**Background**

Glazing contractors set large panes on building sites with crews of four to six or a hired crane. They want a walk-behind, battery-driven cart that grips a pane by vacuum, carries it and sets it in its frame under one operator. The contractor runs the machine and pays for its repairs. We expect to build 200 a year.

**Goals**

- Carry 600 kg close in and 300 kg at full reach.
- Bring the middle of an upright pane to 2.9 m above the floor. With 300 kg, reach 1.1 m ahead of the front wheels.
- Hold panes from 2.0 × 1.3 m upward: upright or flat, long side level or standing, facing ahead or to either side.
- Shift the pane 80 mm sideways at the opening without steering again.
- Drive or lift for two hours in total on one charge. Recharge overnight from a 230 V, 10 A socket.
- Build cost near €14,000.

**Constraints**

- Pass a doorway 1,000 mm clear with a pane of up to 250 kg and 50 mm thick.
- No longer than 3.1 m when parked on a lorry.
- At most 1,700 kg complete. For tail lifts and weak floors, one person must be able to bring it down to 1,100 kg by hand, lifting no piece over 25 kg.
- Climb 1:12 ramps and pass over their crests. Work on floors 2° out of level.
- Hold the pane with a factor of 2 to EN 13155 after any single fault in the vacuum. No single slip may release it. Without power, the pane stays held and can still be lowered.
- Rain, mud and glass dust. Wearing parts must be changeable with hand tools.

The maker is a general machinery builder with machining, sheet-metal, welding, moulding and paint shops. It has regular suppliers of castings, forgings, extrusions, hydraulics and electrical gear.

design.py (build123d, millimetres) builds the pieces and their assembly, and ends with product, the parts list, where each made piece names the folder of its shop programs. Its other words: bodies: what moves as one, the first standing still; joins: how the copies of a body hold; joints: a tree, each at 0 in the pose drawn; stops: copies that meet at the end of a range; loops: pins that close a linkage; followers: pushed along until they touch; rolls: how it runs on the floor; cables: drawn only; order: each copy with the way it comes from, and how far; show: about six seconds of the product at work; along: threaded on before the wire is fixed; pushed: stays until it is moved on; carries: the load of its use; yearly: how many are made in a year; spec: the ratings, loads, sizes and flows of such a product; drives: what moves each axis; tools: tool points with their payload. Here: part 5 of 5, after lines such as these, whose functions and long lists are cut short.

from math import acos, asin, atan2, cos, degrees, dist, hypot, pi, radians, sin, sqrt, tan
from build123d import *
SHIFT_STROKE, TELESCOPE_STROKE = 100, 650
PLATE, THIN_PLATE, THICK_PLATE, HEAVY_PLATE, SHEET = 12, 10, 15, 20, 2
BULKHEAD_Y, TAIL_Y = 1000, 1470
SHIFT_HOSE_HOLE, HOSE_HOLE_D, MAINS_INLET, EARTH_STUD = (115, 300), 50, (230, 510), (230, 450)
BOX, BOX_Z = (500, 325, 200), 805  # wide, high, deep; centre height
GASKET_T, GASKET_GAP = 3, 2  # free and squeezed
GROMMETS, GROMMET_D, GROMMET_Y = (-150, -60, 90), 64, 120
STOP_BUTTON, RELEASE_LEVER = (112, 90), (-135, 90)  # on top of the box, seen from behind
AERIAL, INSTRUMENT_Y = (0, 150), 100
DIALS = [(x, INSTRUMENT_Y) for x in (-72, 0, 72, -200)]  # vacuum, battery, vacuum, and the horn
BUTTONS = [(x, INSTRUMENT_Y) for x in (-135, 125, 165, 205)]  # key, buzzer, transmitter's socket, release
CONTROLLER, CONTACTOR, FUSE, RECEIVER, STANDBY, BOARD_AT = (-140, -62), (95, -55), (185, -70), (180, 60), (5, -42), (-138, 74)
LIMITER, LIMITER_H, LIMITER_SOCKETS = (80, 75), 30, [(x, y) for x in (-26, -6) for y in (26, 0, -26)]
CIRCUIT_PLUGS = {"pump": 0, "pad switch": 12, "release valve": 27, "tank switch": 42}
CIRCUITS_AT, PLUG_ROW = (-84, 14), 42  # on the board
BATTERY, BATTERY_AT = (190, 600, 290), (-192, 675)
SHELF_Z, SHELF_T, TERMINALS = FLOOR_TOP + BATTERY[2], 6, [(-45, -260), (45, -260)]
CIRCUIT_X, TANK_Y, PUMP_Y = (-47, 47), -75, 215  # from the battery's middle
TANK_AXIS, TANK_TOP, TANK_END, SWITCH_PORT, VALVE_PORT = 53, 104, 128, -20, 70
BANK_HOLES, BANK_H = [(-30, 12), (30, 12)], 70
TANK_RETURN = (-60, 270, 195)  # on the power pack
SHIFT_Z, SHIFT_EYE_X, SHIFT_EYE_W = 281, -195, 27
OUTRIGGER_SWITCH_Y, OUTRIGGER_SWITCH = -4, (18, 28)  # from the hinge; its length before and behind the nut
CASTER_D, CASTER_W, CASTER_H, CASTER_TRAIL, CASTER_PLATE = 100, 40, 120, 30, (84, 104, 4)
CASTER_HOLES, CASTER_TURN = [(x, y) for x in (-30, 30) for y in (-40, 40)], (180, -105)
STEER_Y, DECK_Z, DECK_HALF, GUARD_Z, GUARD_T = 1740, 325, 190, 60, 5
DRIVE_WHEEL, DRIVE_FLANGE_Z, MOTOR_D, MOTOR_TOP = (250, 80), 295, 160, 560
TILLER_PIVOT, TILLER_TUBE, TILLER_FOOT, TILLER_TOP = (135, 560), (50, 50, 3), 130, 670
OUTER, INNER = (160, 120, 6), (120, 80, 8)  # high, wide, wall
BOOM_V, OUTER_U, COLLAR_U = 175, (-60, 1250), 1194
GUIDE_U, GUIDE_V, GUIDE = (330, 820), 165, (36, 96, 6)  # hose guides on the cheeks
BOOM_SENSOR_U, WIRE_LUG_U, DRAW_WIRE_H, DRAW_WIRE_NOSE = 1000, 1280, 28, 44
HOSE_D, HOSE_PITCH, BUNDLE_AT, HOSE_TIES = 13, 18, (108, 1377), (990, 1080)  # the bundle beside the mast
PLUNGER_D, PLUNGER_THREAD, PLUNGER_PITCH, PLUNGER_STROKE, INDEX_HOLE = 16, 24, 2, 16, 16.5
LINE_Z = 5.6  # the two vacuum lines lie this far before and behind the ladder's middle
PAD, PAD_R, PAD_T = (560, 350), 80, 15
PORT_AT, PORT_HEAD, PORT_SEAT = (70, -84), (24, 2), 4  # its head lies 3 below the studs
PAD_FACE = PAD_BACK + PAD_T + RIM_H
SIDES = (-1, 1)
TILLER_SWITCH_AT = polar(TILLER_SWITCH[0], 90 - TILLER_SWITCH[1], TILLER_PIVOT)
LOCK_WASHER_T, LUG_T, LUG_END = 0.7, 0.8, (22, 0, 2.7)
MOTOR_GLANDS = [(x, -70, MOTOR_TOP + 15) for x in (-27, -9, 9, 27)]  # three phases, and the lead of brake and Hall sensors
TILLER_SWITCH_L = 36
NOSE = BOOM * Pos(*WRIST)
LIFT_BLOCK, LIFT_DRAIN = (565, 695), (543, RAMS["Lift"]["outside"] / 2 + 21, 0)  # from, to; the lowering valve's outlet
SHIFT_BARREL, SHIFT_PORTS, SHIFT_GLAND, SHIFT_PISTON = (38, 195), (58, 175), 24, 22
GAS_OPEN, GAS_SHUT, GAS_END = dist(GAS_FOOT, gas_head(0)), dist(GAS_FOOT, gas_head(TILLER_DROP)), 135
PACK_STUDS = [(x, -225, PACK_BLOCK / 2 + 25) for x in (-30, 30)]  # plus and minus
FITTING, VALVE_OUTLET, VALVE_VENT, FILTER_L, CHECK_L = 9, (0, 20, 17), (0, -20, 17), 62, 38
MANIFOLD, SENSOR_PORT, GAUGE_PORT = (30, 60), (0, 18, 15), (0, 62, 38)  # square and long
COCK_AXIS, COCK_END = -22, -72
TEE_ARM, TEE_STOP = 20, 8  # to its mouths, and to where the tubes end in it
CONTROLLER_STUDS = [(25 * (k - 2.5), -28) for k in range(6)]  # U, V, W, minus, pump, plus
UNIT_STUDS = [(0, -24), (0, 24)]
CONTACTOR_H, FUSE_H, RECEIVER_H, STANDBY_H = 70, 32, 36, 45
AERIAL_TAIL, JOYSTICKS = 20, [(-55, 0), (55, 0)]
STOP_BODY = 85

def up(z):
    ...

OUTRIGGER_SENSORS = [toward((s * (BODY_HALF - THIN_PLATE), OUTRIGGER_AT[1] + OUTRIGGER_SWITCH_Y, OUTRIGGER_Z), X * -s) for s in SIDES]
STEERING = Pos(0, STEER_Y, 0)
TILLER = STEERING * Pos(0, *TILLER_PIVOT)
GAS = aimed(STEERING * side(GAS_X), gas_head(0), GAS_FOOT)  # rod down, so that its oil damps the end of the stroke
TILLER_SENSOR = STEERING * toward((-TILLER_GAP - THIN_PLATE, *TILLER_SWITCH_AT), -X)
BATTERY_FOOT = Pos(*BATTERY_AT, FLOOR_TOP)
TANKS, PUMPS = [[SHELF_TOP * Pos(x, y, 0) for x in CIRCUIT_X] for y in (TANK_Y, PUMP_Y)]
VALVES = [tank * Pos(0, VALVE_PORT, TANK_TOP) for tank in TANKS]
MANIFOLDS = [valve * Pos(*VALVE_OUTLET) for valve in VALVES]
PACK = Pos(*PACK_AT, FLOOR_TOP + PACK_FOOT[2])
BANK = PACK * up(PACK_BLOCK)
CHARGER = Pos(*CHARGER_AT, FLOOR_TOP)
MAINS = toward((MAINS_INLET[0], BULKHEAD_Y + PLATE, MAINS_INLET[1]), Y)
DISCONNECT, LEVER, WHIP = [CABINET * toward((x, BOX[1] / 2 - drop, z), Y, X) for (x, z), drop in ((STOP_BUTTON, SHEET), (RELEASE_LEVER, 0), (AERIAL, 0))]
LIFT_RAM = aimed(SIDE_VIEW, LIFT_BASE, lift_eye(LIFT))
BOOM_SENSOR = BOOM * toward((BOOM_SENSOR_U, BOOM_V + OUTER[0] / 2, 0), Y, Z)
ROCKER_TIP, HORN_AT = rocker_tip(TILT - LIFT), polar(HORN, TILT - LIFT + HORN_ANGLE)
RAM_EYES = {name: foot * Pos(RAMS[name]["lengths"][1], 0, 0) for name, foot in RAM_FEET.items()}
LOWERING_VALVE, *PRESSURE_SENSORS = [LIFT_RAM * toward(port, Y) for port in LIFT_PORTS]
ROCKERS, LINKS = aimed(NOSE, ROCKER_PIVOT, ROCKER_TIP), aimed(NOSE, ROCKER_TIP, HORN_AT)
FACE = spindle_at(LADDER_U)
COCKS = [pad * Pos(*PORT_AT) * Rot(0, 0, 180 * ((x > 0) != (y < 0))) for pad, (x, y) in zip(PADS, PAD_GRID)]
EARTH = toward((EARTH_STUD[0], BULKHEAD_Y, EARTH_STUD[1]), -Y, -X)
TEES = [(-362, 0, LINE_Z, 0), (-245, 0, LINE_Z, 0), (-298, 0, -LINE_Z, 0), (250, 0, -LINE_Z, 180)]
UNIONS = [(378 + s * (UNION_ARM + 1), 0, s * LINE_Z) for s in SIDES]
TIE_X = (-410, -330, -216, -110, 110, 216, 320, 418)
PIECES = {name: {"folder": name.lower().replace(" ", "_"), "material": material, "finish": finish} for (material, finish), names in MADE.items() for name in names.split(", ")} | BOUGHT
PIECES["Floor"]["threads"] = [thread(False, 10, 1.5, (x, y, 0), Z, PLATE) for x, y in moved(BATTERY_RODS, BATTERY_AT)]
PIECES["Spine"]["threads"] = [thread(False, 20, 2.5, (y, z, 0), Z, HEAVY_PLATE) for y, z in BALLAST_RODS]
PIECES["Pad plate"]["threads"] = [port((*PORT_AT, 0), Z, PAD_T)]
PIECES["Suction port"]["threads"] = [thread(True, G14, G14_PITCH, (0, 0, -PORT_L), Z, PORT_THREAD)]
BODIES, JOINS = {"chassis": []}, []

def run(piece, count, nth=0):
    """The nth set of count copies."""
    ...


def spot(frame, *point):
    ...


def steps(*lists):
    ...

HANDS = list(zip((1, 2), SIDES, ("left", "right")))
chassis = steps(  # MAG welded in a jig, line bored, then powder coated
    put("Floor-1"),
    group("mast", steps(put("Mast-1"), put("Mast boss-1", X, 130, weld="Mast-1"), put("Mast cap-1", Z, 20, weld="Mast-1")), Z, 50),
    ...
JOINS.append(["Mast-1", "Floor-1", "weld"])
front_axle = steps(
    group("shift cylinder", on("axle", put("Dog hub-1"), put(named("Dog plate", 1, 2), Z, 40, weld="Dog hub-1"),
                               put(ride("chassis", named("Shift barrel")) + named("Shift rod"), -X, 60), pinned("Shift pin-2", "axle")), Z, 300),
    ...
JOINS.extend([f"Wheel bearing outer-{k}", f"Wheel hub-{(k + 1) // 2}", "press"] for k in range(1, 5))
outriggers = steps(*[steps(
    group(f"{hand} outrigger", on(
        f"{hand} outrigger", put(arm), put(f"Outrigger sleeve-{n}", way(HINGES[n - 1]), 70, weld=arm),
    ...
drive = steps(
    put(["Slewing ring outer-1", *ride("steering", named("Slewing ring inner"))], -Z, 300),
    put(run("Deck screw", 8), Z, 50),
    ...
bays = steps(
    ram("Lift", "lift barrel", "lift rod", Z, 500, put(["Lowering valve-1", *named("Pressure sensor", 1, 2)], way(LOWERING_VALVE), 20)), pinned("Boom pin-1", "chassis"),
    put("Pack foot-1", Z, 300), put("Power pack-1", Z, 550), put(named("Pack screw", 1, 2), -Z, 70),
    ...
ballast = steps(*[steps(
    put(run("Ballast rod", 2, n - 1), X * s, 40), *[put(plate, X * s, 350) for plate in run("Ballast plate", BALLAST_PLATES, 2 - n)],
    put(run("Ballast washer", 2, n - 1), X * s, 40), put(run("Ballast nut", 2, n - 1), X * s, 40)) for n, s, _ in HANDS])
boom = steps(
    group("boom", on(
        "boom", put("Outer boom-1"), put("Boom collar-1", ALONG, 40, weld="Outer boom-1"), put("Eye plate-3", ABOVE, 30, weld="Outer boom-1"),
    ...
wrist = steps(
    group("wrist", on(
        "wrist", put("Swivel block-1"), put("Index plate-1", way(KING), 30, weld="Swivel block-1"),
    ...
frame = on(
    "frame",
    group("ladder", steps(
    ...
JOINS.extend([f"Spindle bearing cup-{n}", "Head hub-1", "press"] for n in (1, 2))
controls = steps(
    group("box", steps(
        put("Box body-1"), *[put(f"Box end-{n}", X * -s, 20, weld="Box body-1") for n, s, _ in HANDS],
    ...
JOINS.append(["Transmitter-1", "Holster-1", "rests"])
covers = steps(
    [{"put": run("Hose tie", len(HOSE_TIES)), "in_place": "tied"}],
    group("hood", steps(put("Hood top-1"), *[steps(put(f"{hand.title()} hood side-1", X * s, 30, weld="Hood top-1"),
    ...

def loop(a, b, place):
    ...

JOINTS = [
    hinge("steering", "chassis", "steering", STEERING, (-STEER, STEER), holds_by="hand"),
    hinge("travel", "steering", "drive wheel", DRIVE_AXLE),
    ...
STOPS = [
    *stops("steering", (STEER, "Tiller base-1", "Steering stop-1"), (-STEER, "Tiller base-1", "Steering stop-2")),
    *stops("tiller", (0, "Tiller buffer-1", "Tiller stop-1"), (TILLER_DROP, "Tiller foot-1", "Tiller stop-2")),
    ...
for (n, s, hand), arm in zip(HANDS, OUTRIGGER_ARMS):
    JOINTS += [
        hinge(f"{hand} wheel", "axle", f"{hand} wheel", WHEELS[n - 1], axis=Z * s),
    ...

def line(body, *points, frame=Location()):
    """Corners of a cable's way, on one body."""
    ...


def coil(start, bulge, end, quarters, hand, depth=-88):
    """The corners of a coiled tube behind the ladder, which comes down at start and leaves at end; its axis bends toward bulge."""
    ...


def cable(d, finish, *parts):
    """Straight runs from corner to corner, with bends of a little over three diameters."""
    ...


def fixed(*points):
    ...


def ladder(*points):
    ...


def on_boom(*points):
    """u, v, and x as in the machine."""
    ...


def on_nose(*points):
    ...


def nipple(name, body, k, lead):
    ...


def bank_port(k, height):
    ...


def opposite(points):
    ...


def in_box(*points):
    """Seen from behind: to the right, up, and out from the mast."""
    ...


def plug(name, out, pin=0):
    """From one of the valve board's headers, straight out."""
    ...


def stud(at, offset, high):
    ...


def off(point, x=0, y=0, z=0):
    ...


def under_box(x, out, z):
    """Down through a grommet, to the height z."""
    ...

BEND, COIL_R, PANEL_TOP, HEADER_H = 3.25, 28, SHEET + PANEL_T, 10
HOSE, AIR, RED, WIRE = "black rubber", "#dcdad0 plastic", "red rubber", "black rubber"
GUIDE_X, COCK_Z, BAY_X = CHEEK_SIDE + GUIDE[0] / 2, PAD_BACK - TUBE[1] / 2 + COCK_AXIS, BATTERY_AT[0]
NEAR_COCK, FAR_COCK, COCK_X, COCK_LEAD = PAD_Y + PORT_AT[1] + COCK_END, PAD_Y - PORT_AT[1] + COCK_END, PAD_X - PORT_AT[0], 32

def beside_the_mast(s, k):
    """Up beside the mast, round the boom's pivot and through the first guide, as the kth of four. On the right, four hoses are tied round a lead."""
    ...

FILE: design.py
def up_the_mast(x, slot_z, k):
    """From a bay, through the bulkhead."""
    return fixed((x, 940, slot_z), (x, 1120, slot_z)) + beside_the_mast(1 if x > 0 else -1, k)


HOSES = [
    *[cable(HOSE_D, HOSE, bank_port(k, 490), fixed((150 + 40 * k, 375, 490), (107 + 16 * k, 330, 300), (107 + 16 * k, y, 300), (SHIFT_EYE_X + port, y, SHIFT_Z), (SHIFT_EYE_X + port, 47, SHIFT_Z)))
      for k, (port, y) in enumerate(zip(SHIFT_PORTS, (135, 105)))],
    *[cable(HOSE_D, HOSE, bank_port(2 + k, 480 + 20 * k), fixed((135 + 100 * k, 620, 480 + 20 * k), (235 + 20 * k, 850, 450 + 30 * k)), nipple("Lift", "lift barrel", k, 110)) for k in (0, 1)],
    *[cable(HOSE_D, HOSE, bank_port(4 + k, 595), up_the_mast(150 + 44 * k, 595, k), on_boom((500 + 45 * k, 135 + 20 * k, GUIDE_X)), nipple("Telescope", "boom", k, 58)) for k in (0, 1)],
    *[cable(HOSE_D, HOSE, bank_port(6 + k, 570), up_the_mast(170 + 44 * k, 570, 2 + k), on_boom((900, 175 + 20 * k, GUIDE_X), (1180 - 20 * k, 200 + 20 * k, 150 - 40 * k)),
            on_nose((-370 - 20 * k, 285 - 20 * k, 130 - 40 * k)), nipple("Pitch", "pitch barrel", k, 75 - 20 * k)) for k in (0, 1)],
    cable(10, HOSE, line("lift barrel", LIFT_DRAIN, (340, *LIFT_DRAIN[1:]), (260, 25, -55), frame=LIFT_RAM), fixed(spot(PACK, *off(TANK_RETURN, z=60)), spot(PACK, *TANK_RETURN))),  # lowering valve to tank
]


def to_corner_pad(y, z):
    """From a left corner pad's cock, which opens at y, to the line through the rungs at the height z."""
    s, inner = 1 if y > 0 else -1, -543 - 1.6 * z
    start = (-COCK_X, y - s * COCK_LEAD)
    return [(-COCK_X, y, COCK_Z), (*start, COCK_Z), *coil(start, (-COCK_X + 10, y / 2), (inner, s * 18), 4 * round(abs(y) / 40) + 1, s), (inner, 0, z)]


def across_ladder(s):
    """One circuit's four tubes between the corner pads of one row, cut at its two tees and its union; the line passes over or under the spindle."""
    z, ys, union = s * LINE_Z, (NEAR_COCK, -FAR_COCK)[::s], UNIONS[s > 0]
    ends = [(x + k * TEE_STOP, y, z) for x, y, height, *_ in [*TEES, union] if height == z for k in SIDES]
    between = [*ends, *[(x, 0, z) for x in TIE_X], (-80, 0, z), (-30, s * 40, z), (30, s * 40, z), (80, 0, z)]
    way = to_corner_pad(ys[0], z) + sorted(between) + opposite(to_corner_pad(ys[1], z))[::-1]
    cuts = [0, *map(way.index, ends[1::2]), len(way)]
    return [ladder(*way[a:b]) for a, b in zip(cuts, cuts[1:])]


def from_tee(k, bulge, end, quarters, hand):
    x, y, z, turn = TEES[k]
    s = 1 if turn else -1
    return [(x, y + s * TEE_STOP, z), (x, y + s * 70, z), *coil((x, y + s * 70), bulge, end, quarters, hand)]


def to_middle_pad(k, bulge, y, quarters, hand):
    end = (PORT_AT[0], y - COCK_LEAD * y / abs(y))
    return ladder(*from_tee(k, bulge, end, quarters, hand), (*end, COCK_Z), (PORT_AT[0], y, COCK_Z))


def filter_outlet(k):
    return fixed(spot(MANIFOLDS[k], 0, MANIFOLD[1] + FILTER_L, 0))


FEEDS = [((-320, -330), (-150, -400), 55), ((-255, -280), (-130, -335), 43)]  # bulge, end and quarter turns of the feed coils
DIAL_FOOT, DIAL_Z = INSTRUMENT_Y - 26, 178
GAUGE_RUNS = [[(110, 5, DIAL_Z), (DIALS[2][0], 45, DIAL_Z), (DIALS[2][0], DIAL_FOOT, DIAL_Z)], [(86, -10, DIAL_Z), (DIALS[0][0], -10, DIAL_Z), (DIALS[0][0], DIAL_FOOT, DIAL_Z)]]

# Two vacuum circuits; neighbouring pads belong to different ones.
TUBES = [
    *[cable(8, AIR, piece) for s in (1, -1) for piece in across_ladder(s)],
    cable(8, AIR, to_middle_pad(1, (-170, -250), -FAR_COCK, 33, 1)),
    cable(8, AIR, to_middle_pad(3, (200, 190), NEAR_COCK, 21, -1)),
    *[cable(8, AIR, filter_outlet(k), up_the_mast(BAY_X + x, 569, 1 + k), on_boom((900, 155 + 20 * k, -GUIDE_X), (1160 - 15 * k, 180 + 25 * k, -100)),
            on_nose((-390 - 15 * k, 300 - 15 * k, -110), (-760 + 15 * k, 300 - 15 * k, -100), (-760 + 15 * k, 190 + 20 * k, -70), (-420, 190 + 20 * k, -70), (-380 + 20 * k, 0, -95)),
            ladder((*FEEDS[k][1], -240), *from_tee(2 * k, *FEEDS[k], -1)[::-1])) for k, x in enumerate(CIRCUIT_X)],
    *[cable(8, AIR, fixed(spot(tank, 0, TANK_END + CHECK_L, TANK_AXIS), spot(pump, 0, -76, TANK_AXIS))) for tank, pump in zip(TANKS, PUMPS)],
    *[cable(6, AIR, fixed(spot(manifold, *GAUGE_PORT), spot(manifold, *off(GAUGE_PORT, y=25)), (BAY_X + 12 * s, 860, 607), (BAY_X + 12 * s, 1150, 607), (12 * s - 98, 1440, 607)),
            under_box(98 - 12 * s, GROMMET_Y, 607)[::-1], in_box((98 - 12 * s, -70, DIAL_Z), *run)) for s, manifold, run in zip(SIDES, MANIFOLDS, GAUGE_RUNS)],
]

# Supply: the 24 V battery gives 120 A (150 A fuse, 35 mm2). The controller draws 105 A at most, for travel or for the pump, never both; all else takes 10 A.
#   Drive rail, 24 V 105 A: fuse - emergency disconnect - main contactor - controller. The key, the receiver's stop relay and the charger's interlock lie in series with the contactor's coil.
#     The stop on the box or on the transmitter opens it, and so does a live mains cord: the brake falls in, the valves close.
#   Control rail, 24 V 10 A: from the drive rail, fused on the valve board; the valve coils.
#   Two vacuum rails, 24 V 5 A each, and the key rail, 24 V 3 A: from ahead of the main fuse, each with its own fuse on the valve board.
#   Alarm rail, 24 V 0.1 A: from the key rail or, if that fails, from the standby battery. With the key off and nothing held, no pump runs and nothing sounds.
# Travel motor, 63 A, 150 A peak at low speed: controller U, V, W, three 16 mm2 leads. Brake and Hall sensors: controller's socket, one 8-core lead.
# Tiller head, tiller switch and horn: the same socket, one lead each. With the tiller upright or right down, the drive is off and braked.
# Pump motor, 105 A: controller's chopper, two 35 mm2 leads. It starts softly and follows the joystick from 5 to 100 %, so the pads creep at 6 mm/s.
# Eight valve coils, 0.85 A each: valve board, one 10-core lead, from the receiver's relays. The transmitter works by radio, or plugged into its socket.
# Each vacuum circuit has four leads to the valve board: pump, 2.5 A; tank switch, which stops it at -72 kPa; release valve; pad switch, which opens above -60 kPa.
#   The lever pushed forward grips. Pulled back, it feeds each release coil from its own rail, and the button closes that coil's return: no semiconductor can let go.
#   While the pads grip, an open pad switch or a dead rail sounds the buzzer and bars raising, extending and pitching up.
# Load limiter, 0.3 A: key rail, one 14-core lead to the valve board. Two pressure sensors, the boom sensor and two outrigger switches: its own sockets, one lead each.
#   The signals to raise, lower, extend and pitch, and the controller's leave to travel, each pass through one of its contacts; a seventh keeps the buzzer quiet.
# With no power at all, the hand valve on the lift cylinder lets the boom down, through a hose of its own to the tank.
# Charger, 7 A at 230 V: fused mains inlet, then both battery poles. The inlet's earth goes to the charger and to a screw of its own in the bulkhead.
MINUS, PLUS = [spot(BATTERY_FOOT, x, y, BATTERY[2] + 22) for x, y in TERMINALS]
*PHASES, DRIVE_MINUS, DRIVE_PUMP, DRIVE_PLUS = [stud(CONTROLLER, at, 62) for at in CONTROLLER_STUDS]
FUSE_IN, FUSE_OUT = [stud(FUSE, at, FUSE_H + 10) for at in UNIT_STUDS]
CONTACTOR_OUT, CONTACTOR_IN = [stud(CONTACTOR, at, CONTACTOR_H + 10) for at in UNIT_STUDS]
STOP_OUT, STOP_IN = [(STOP_BUTTON[0] + s * 15, BOX[1] / 2 - SHEET - STOP_BODY - 10, STOP_BUTTON[1]) for s in SIDES]
SOCKET, CONTACTOR_COIL, DOOR_BACK = stud(CONTROLLER, (0, 25), 60), stud(CONTACTOR, (-25, 0), 40), BOX[2] + GASKET_GAP + SHEET - 42
PUMP_PLUS, PUMP_MINUS = [spot(PACK, x, y - 14, z) for x, y, z in PACK_STUDS]


def to_motor(k, x, out):
    """A loop under the box lets the drive steer."""
    gland, low = off(MOTOR_GLANDS[k], y=STEER_Y), 420 + 14 * k
    return under_box(x, out, low) + fixed((gland[0], TAIL_Y + 145, low)) + line("steering", (gland[0], TAIL_Y + 145, gland[2]), gland)


def to_right_bay(x, out, slot_x, z):
    return under_box(x, out, z) + fixed((slot_x, 1400, z), (slot_x, 700, z))


def to_left_bay(circuit, name, y, end):
    """One of eight leads that lie one over the other; at y it turns aside to its circuit's unit."""
    k, s, name = 4 * circuit + list(CIRCUIT_PLUGS).index(name), SIDES[circuit], f"{name} {circuit + 1}"
    out, z = GROMMET_Y + 21 - 6 * k, 566 + 6 * k
    return cable(5, WIRE, plug(name, out), in_box((98, BOARD_AT[1] - PLUG_ROW, out)), under_box(98, out, z), fixed((-98, 1440, z), (BAY_X, 1150, z), (BAY_X, y, z), (BAY_X + 20 * s, y - 20, z), end))


def to_instrument(name, at, out):
    return cable(4, WIRE, plug(name, out), in_box((*at, out), (*at, DOOR_BACK)))


def from_limiter(k, out, x=None):
    """From one of its sockets, straight out; with x, on under the vacuum circuits' leads."""
    socket = stud(LIMITER, LIMITER_SOCKETS[k], LIMITER_H + 8)
    return in_box(socket, (*socket[:2], out), *([] if x is None else [(x, 10, out)]))


WIRES = [
    cable(10, RED, fixed(PLUS, off(PLUS, z=45), (BAY_X + 6, 500, 553), (BAY_X + 6, 1150, 553), (-80, 1480, 553)), under_box(74, GROMMET_Y, 553)[::-1], in_box((74, -127, FUSE_IN[2]), (140, -127, FUSE_IN[2]), FUSE_IN)),
    cable(10, RED, in_box(FUSE_OUT, off(FUSE_OUT, -20, 25, 15), off(STOP_IN, y=-42), STOP_IN)),
    cable(10, RED, in_box(STOP_OUT, CONTACTOR_IN)),
    cable(10, RED, in_box(CONTACTOR_OUT, DRIVE_PLUS)),
    cable(10, RED, in_box(off(DRIVE_PLUS, y=-4)), to_right_bay(-64, 99, 130, 560), fixed((112, 600, 520), (112, 405, 470), off(PUMP_PLUS, -30, -35), PUMP_PLUS)),
    cable(10, WIRE, fixed(MINUS, off(MINUS, z=45), (BAY_X - 6, 500, 553), (BAY_X - 6, 1150, 553), (-110, 1440, 535), (-110, TAIL_Y + 132, 535)), under_box(-74, 132, 535)[::-1], in_box(DRIVE_MINUS)),
    cable(10, WIRE, in_box(DRIVE_PUMP), to_right_bay(-80, 116, 240, 560), fixed((258, 600, 545), (258, 385, 470), off(PUMP_MINUS, y=-45), PUMP_MINUS)),
    *[cable(8, "orange rubber", in_box(phase), to_motor(k, 12 * k - 166, 112)) for k, phase in enumerate(PHASES)],
    cable(6, WIRE, in_box(off(SOCKET, x=4), (-136, SOCKET[1], 128)), to_motor(3, -136, 128)),
    cable(6, WIRE, in_box(off(SOCKET, x=-14), (-154, SOCKET[1], 134)), under_box(-154, 134, 540), fixed((140, STEER_Y - 40, 540)),
          line("steering", (70, STEER_Y, 690)), line("tiller", (0, -80, TILLER_FOOT + 40), (0, 0, TILLER_FOOT + 40), (0, 12, 400), (0, 12, TILLER_TOP), frame=TILLER)),
    cable(4, WIRE, in_box(off(SOCKET, x=-22), (-166, SOCKET[1], 126)), under_box(-166, 126, 525), fixed((150, STEER_Y - 20, 525)),
          line("steering", (80, 50, 625), (-100, 50, 625), (-100, *TILLER_SWITCH_AT), frame=STEERING), line("steering", (0, 0, TILLER_SWITCH_L), frame=TILLER_SENSOR)),
    cable(9, WIRE, plug("valve bank", 62), in_box((-156, 58, 62), (-25, 58, 62), (-25, -50, 76), (-48, -95, 134)), to_right_bay(-48, 134, 225, 598),
          fixed((238, 560, 560), (225, 410, 510), (187, 410, 367), spot(BANK, 0, -208, BANK_H / 2))),
    cable(8, WIRE, plug("limiter", 104), from_limiter(0, 104)[::-1]),
    cable(4, WIRE, from_limiter(1, 88, -5), in_box((-8, -70, 104)), under_box(-42, 112, 628), fixed((42, 1530, 628), (100, 1490, 628), *[off((*BUNDLE_AT, z), x) for x, z in ((-24, 628), (-24, 740), (0, 780))]),
          beside_the_mast(1, 1.5)[1:], on_boom((880, GUIDE_V, GUIDE_X), (925, GUIDE_V, 70), (925, BOOM_V + OUTER[0] / 2 + DRAW_WIRE_H, 70)),
          line("boom", (0, -75, DRAW_WIRE_H), (0, -DRAW_WIRE_NOSE, DRAW_WIRE_H), frame=BOOM_SENSOR)),
    cable(4, WIRE, from_limiter(2, 82, 5), in_box((-20, -70, 86), (-45, -105, 100)), to_right_bay(-50, 103, 246, 588), fixed((280, 560, 545), (280, 350, 480), (250, 325, 440)),
          line("chassis", (0, 0, 45), (0, 0, OUTRIGGER_SWITCH[1]), frame=OUTRIGGER_SENSORS[1])),
    *[cable(4, WIRE, from_limiter(3 + k, 88 - 6 * k, 78 - 6 * k), in_box((78 - 6 * k, -50, 138 - 4 * k)), under_box(78 - 6 * k, 138 - 4 * k, 620 + 8 * k),
            fixed(*[(x, y, 620 + 8 * k) for x, y in ((-50, 1585), (-80, 1490), (-80, 1300))]), line("lift barrel", (0, 0, 100), (0, 0, 48), frame=sensor)) for k, sensor in enumerate(PRESSURE_SENSORS)],
    cable(4, WIRE, from_limiter(5, 76, 66), in_box((66, -15, 104)), under_box(91, 104, 520), fixed((-250, 1400, 520), (-250, 1150, 588), (-250, 930, 588), (-280, 700, 560), (-280, 450, 550), (-280, 350, 480)),
          line("chassis", (0, 0, 45), (0, 0, OUTRIGGER_SWITCH[1]), frame=OUTRIGGER_SENSORS[0])),
    cable(1, "steel", line("boom", (0, DRAW_WIRE_NOSE, DRAW_WIRE_H), frame=BOOM_SENSOR),  # the draw wire, which its drum pays out
          line("inner boom", *[(x, WIRE_LUG_U - BOOM_SENSOR_U + y, DRAW_WIRE_H) for x, y in ((0, -40), (5, -3), (-5, -3), (-1, -36))], frame=BOOM_SENSOR)),
    cable(4, WIRE, plug("charger", 80), in_box((-36, 70, 80), (-36, -30, 72), (-56, -95, 106)), to_right_bay(-56, 113, 250, 578), fixed((268, 560, 540), (268, 360, 470), spot(CHARGER, 58, -8, 150), spot(CHARGER, 58, -8, 75))),
    *[lead for k, s in enumerate(SIDES) for lead in (
        to_left_bay(k, "pump", 975, spot(PUMPS[k], -13 * s, 50, 68)), to_left_bay(k, "pad switch", 740, spot(MANIFOLDS[k], *off(SENSOR_PORT, -15 * s, 0, 12))),
        to_left_bay(k, "release valve", 702, spot(VALVES[k], -14 * s, 0, 40)), to_left_bay(k, "tank switch", 615, spot(TANKS[k], -15 * s, SWITCH_PORT, TANK_TOP + 36)))],

    *[cable(7, finish, fixed(spot(CHARGER, -70, y, 75), spot(CHARGER, -70, y, 250), (-60, 380 + y / 3, 470 + y), (pole[0] + 30, 380 + y / 3, 470 + y), off(pole, x=3, z=1)))
      for finish, pole, y in ((RED, PLUS, 40), (WIRE, MINUS, 22))],
    cable(8, WIRE, fixed(spot(MAINS, 0, 0, -42), (MAINS_INLET[0] + 30, 880, MAINS_INLET[1]), (275, 440, 430), (275, 290, 400), spot(CHARGER, 58, -42, 150), spot(CHARGER, 58, -42, 75))),
    cable(4, RED, plug("supply", 44, -7.6), in_box((20, 66, 44), (50, 12, 44), (140, 12, 44), off(FUSE_IN, -40, 20, -8), off(FUSE_IN, y=4))),
    cable(4, RED, plug("supply", 44, 2.5), in_box((40, 76, 44), (40, 76, 72), (40, -68, 72), off(CONTACTOR_OUT, -35, 11), off(CONTACTOR_OUT, y=4))),
    cable(4, WIRE, plug("supply", 50, 7.6), in_box((-104, 82, 50), (-104, 14, 50), (-104, -10, 85), (-104, -60, 85), off(DRIVE_MINUS, y=4))),
    cable(7, WIRE, plug("receiver", 54), in_box((-160, 143, 54), (RECEIVER[0], 143, 54), stud(RECEIVER, UNIT_STUDS[1], RECEIVER_H + 10))),
    cable(5, WIRE, plug("controller", 74), in_box((-129, 60, 74), (-129, 0, 74), off(SOCKET, 11, 12, 16), off(SOCKET, 11, 0))),
    cable(4, WIRE, plug("contactor", 52), in_box((30, 100, 52), (30, 30, 52), (55, 0, 52), (55, -40, 52), off(CONTACTOR_COIL, y=-10))),
    cable(4, WIRE, plug("standby battery", 48), in_box((-45, 15, 50), (STANDBY[0], 15, 61), stud(STANDBY, UNIT_STUDS[1], STANDBY_H + 8))),
    cable(3, "#8db52a rubber", fixed(off(spot(MAINS, 0, 0, -42), z=-7), (MAINS_INLET[0], 945, MAINS_INLET[1] - 7), (175, 945, 470), *[spot(EARTH * up(LOCK_WASHER_T), *off(LUG_END, x)) for x in (30, 0)])),
    to_instrument("key switch", BUTTONS[0], 125), to_instrument("buzzer", BUTTONS[1], 140), to_instrument("battery gauge", DIALS[1], 125),
    cable(4, WIRE, plug("release button", 84), in_box((-112, 58, 84), (-112, 58, 150), (BUTTONS[3][0], 58, 150), (*BUTTONS[3], 145), (*BUTTONS[3], DOOR_BACK))),
    cable(6, WIRE, plug("release lever", 88), in_box((RELEASE_LEVER[0], BOARD_AT[1], RELEASE_LEVER[1])), fixed(spot(LEVER, 0, 0, -45))),
    cable(4, WIRE, in_box(off(SOCKET, x=20), (-120, SOCKET[1], DIAL_Z), (DIALS[3][0], 20, DIAL_Z), (DIALS[3][0], DIAL_FOOT, DIAL_Z))),
    cable(5, WIRE, in_box((*BUTTONS[2], DOOR_BACK), (*BUTTONS[2], 115), off(stud(RECEIVER, UNIT_STUDS[0], RECEIVER_H + 10), z=35), stud(RECEIVER, UNIT_STUDS[0], RECEIVER_H + 8))),
    cable(3, WIRE, fixed(spot(WHIP, 0, 0, -AERIAL_TAIL)), in_box((AERIAL[0], 128, AERIAL[1]), (155, 128, 130), (160, 92, 70), (160, 92, PANEL_TOP + RECEIVER_H))),
]
CABLES = HOSES + TUBES + WIRES

product = {
    "name": "Vacuum glazing robot, 600 kg, six pads",
    "yearly": 200,
    "pieces": PIECES,
    "bodies": BODIES,
    "joins": JOINS,
    "joints": JOINTS,
    "stops": STOPS,
    "followers": [{"joint": "stop toggle", "between": ["Stop toggle-1", "Stop peg-1"], "pushed": True}],
    "loops": [loop("lift rod", "boom", RAM_EYES["Lift"]), loop("link", "wrist", NOSE * Pos(*HORN_AT)), loop("pitch rod", "rockers", LINKS), loop("gas rod", "steering", GAS * Pos(GAS_OPEN, 0, 0))],
    # At 20 MPa and 5.2 L/min, 1.73 kW of the pump motor's 2.2. Lift and pitch: rated at the shortest lever of the range, peak at the longest.
    # Side shift and telescope: rated pulling, peak pushing. Speeds are the greatest; side shift and pitch are throttled. A cylinder's brake is its holding valve
    "drives": [
        {"joint": "travel", "by": ["Drive unit-1", "Drive wheel-1"], "rated": 150, "peak": 400, "speed": 510, "brake": True},
        {"joint": "side shift", "by": ["Shift barrel-1", "Shift rod-1"], "rated": 17500, "peak": 25000, "speed": 20},
        {"joint": "lift", "by": ["Lift barrel-1", "Lift rod-1"], "rated": 22400, "peak": 32500, "speed": 3.1, "brake": True},
        {"joint": "telescope", "by": ["Telescope barrel-1", "Telescope rod-1"], "rated": 23000, "peak": 39000, "speed": 44, "brake": True},
        {"joint": "pitch", "by": ["Pitch barrel-1", "Pitch rod-1"], "rated": 4430, "peak": 9000, "speed": 10, "brake": True},
    ],
    # Load chart, outriggers spread: 600, 540, 455, 350 and 300 kg at even steps of the telescope, at every boom angle and swing.
    #   The outriggers fold only to take a swung pane through a door. With either one in, the limiter reckons with a swung head: 300 kg, boom in and no higher than level.
    # The limiter trips a tenth above the chart. At -25, 0, 23 and 65 degrees that is 15.1, 11.8, 10.7 and 8.4 MPa with the boom in, and 12.3, 9.7, 8.8 and 6.4 MPa with it out, net of the rod side.
    #   It then bars travel, extending, the move that tripped it and, above 10 degrees, lowering. Retracting and the way back stay free. It does the same when a laden machine leans 3 degrees to one side.
    # Panes are taken from a rack; flat on the floor, the head reaches the middle of one up to 1150 wide, less than the pads span.
    "tools": [{"on": "Centre plate-1", "at": spot(FACE, 0, 0, PAD_FACE), "payload_kg": 600}],
    "rolls": {"along": [0, -1, 0], "wheels": [["travel", "Drive wheel-1"], ["left wheel", "Tyre-1"], ["right wheel", "Tyre-2"]], "driven_by": "travel"},
    "carries": [{"on": run("Pad plate", 6), "newtons": 5900}],
    "cables": CABLES,
    "order": steps(chassis, front_axle, outriggers, drive, bays, ballast, controls, boom, wrist, frame, covers),
    "show": [
        {"move": {"lift": -34, "pitch": 20, "tiller": 40, "left caster": 90 - CASTER_TURN[0], "right caster": 90 - CASTER_TURN[1]}, "seconds": 1.2},
        {"move": {"travel": 180, "side shift": -60, **{f"{hand} caster wheel": 180 * DRIVE_WHEEL[0] / CASTER_D for _, _, hand in HANDS}}, "seconds": 0.9},
        {"move": {"lift": 16, "pitch": -30, "telescope": TELESCOPE_STROKE}, "seconds": 1.5},
        {"move": {"rotation lock": PLUNGER_STROKE, "swing lock": PLUNGER_STROKE}, "seconds": 0.2},
        {"move": {"rotation": 90, "swing": 30}, "seconds": 1.2},
        {"move": {"rotation lock": 0, "swing lock": 0}, "seconds": 0.2},
        {"move": {"lift": 36, "pitch": 40, "steering": 30}, "seconds": 1.2},
    ],
    "spec": {"grams": 1537000, "volts": 24,
             # 0.8 bar below the air outside
             "flows": [{"of": "air", "bar": 0.8, "in": spot(COCKS[0], 0, 0, PAD_T + PORT_SEAT), "out": spot(COCKS[0], 0, COCK_END + 2, COCK_AXIS), "bore": 6}]},
}
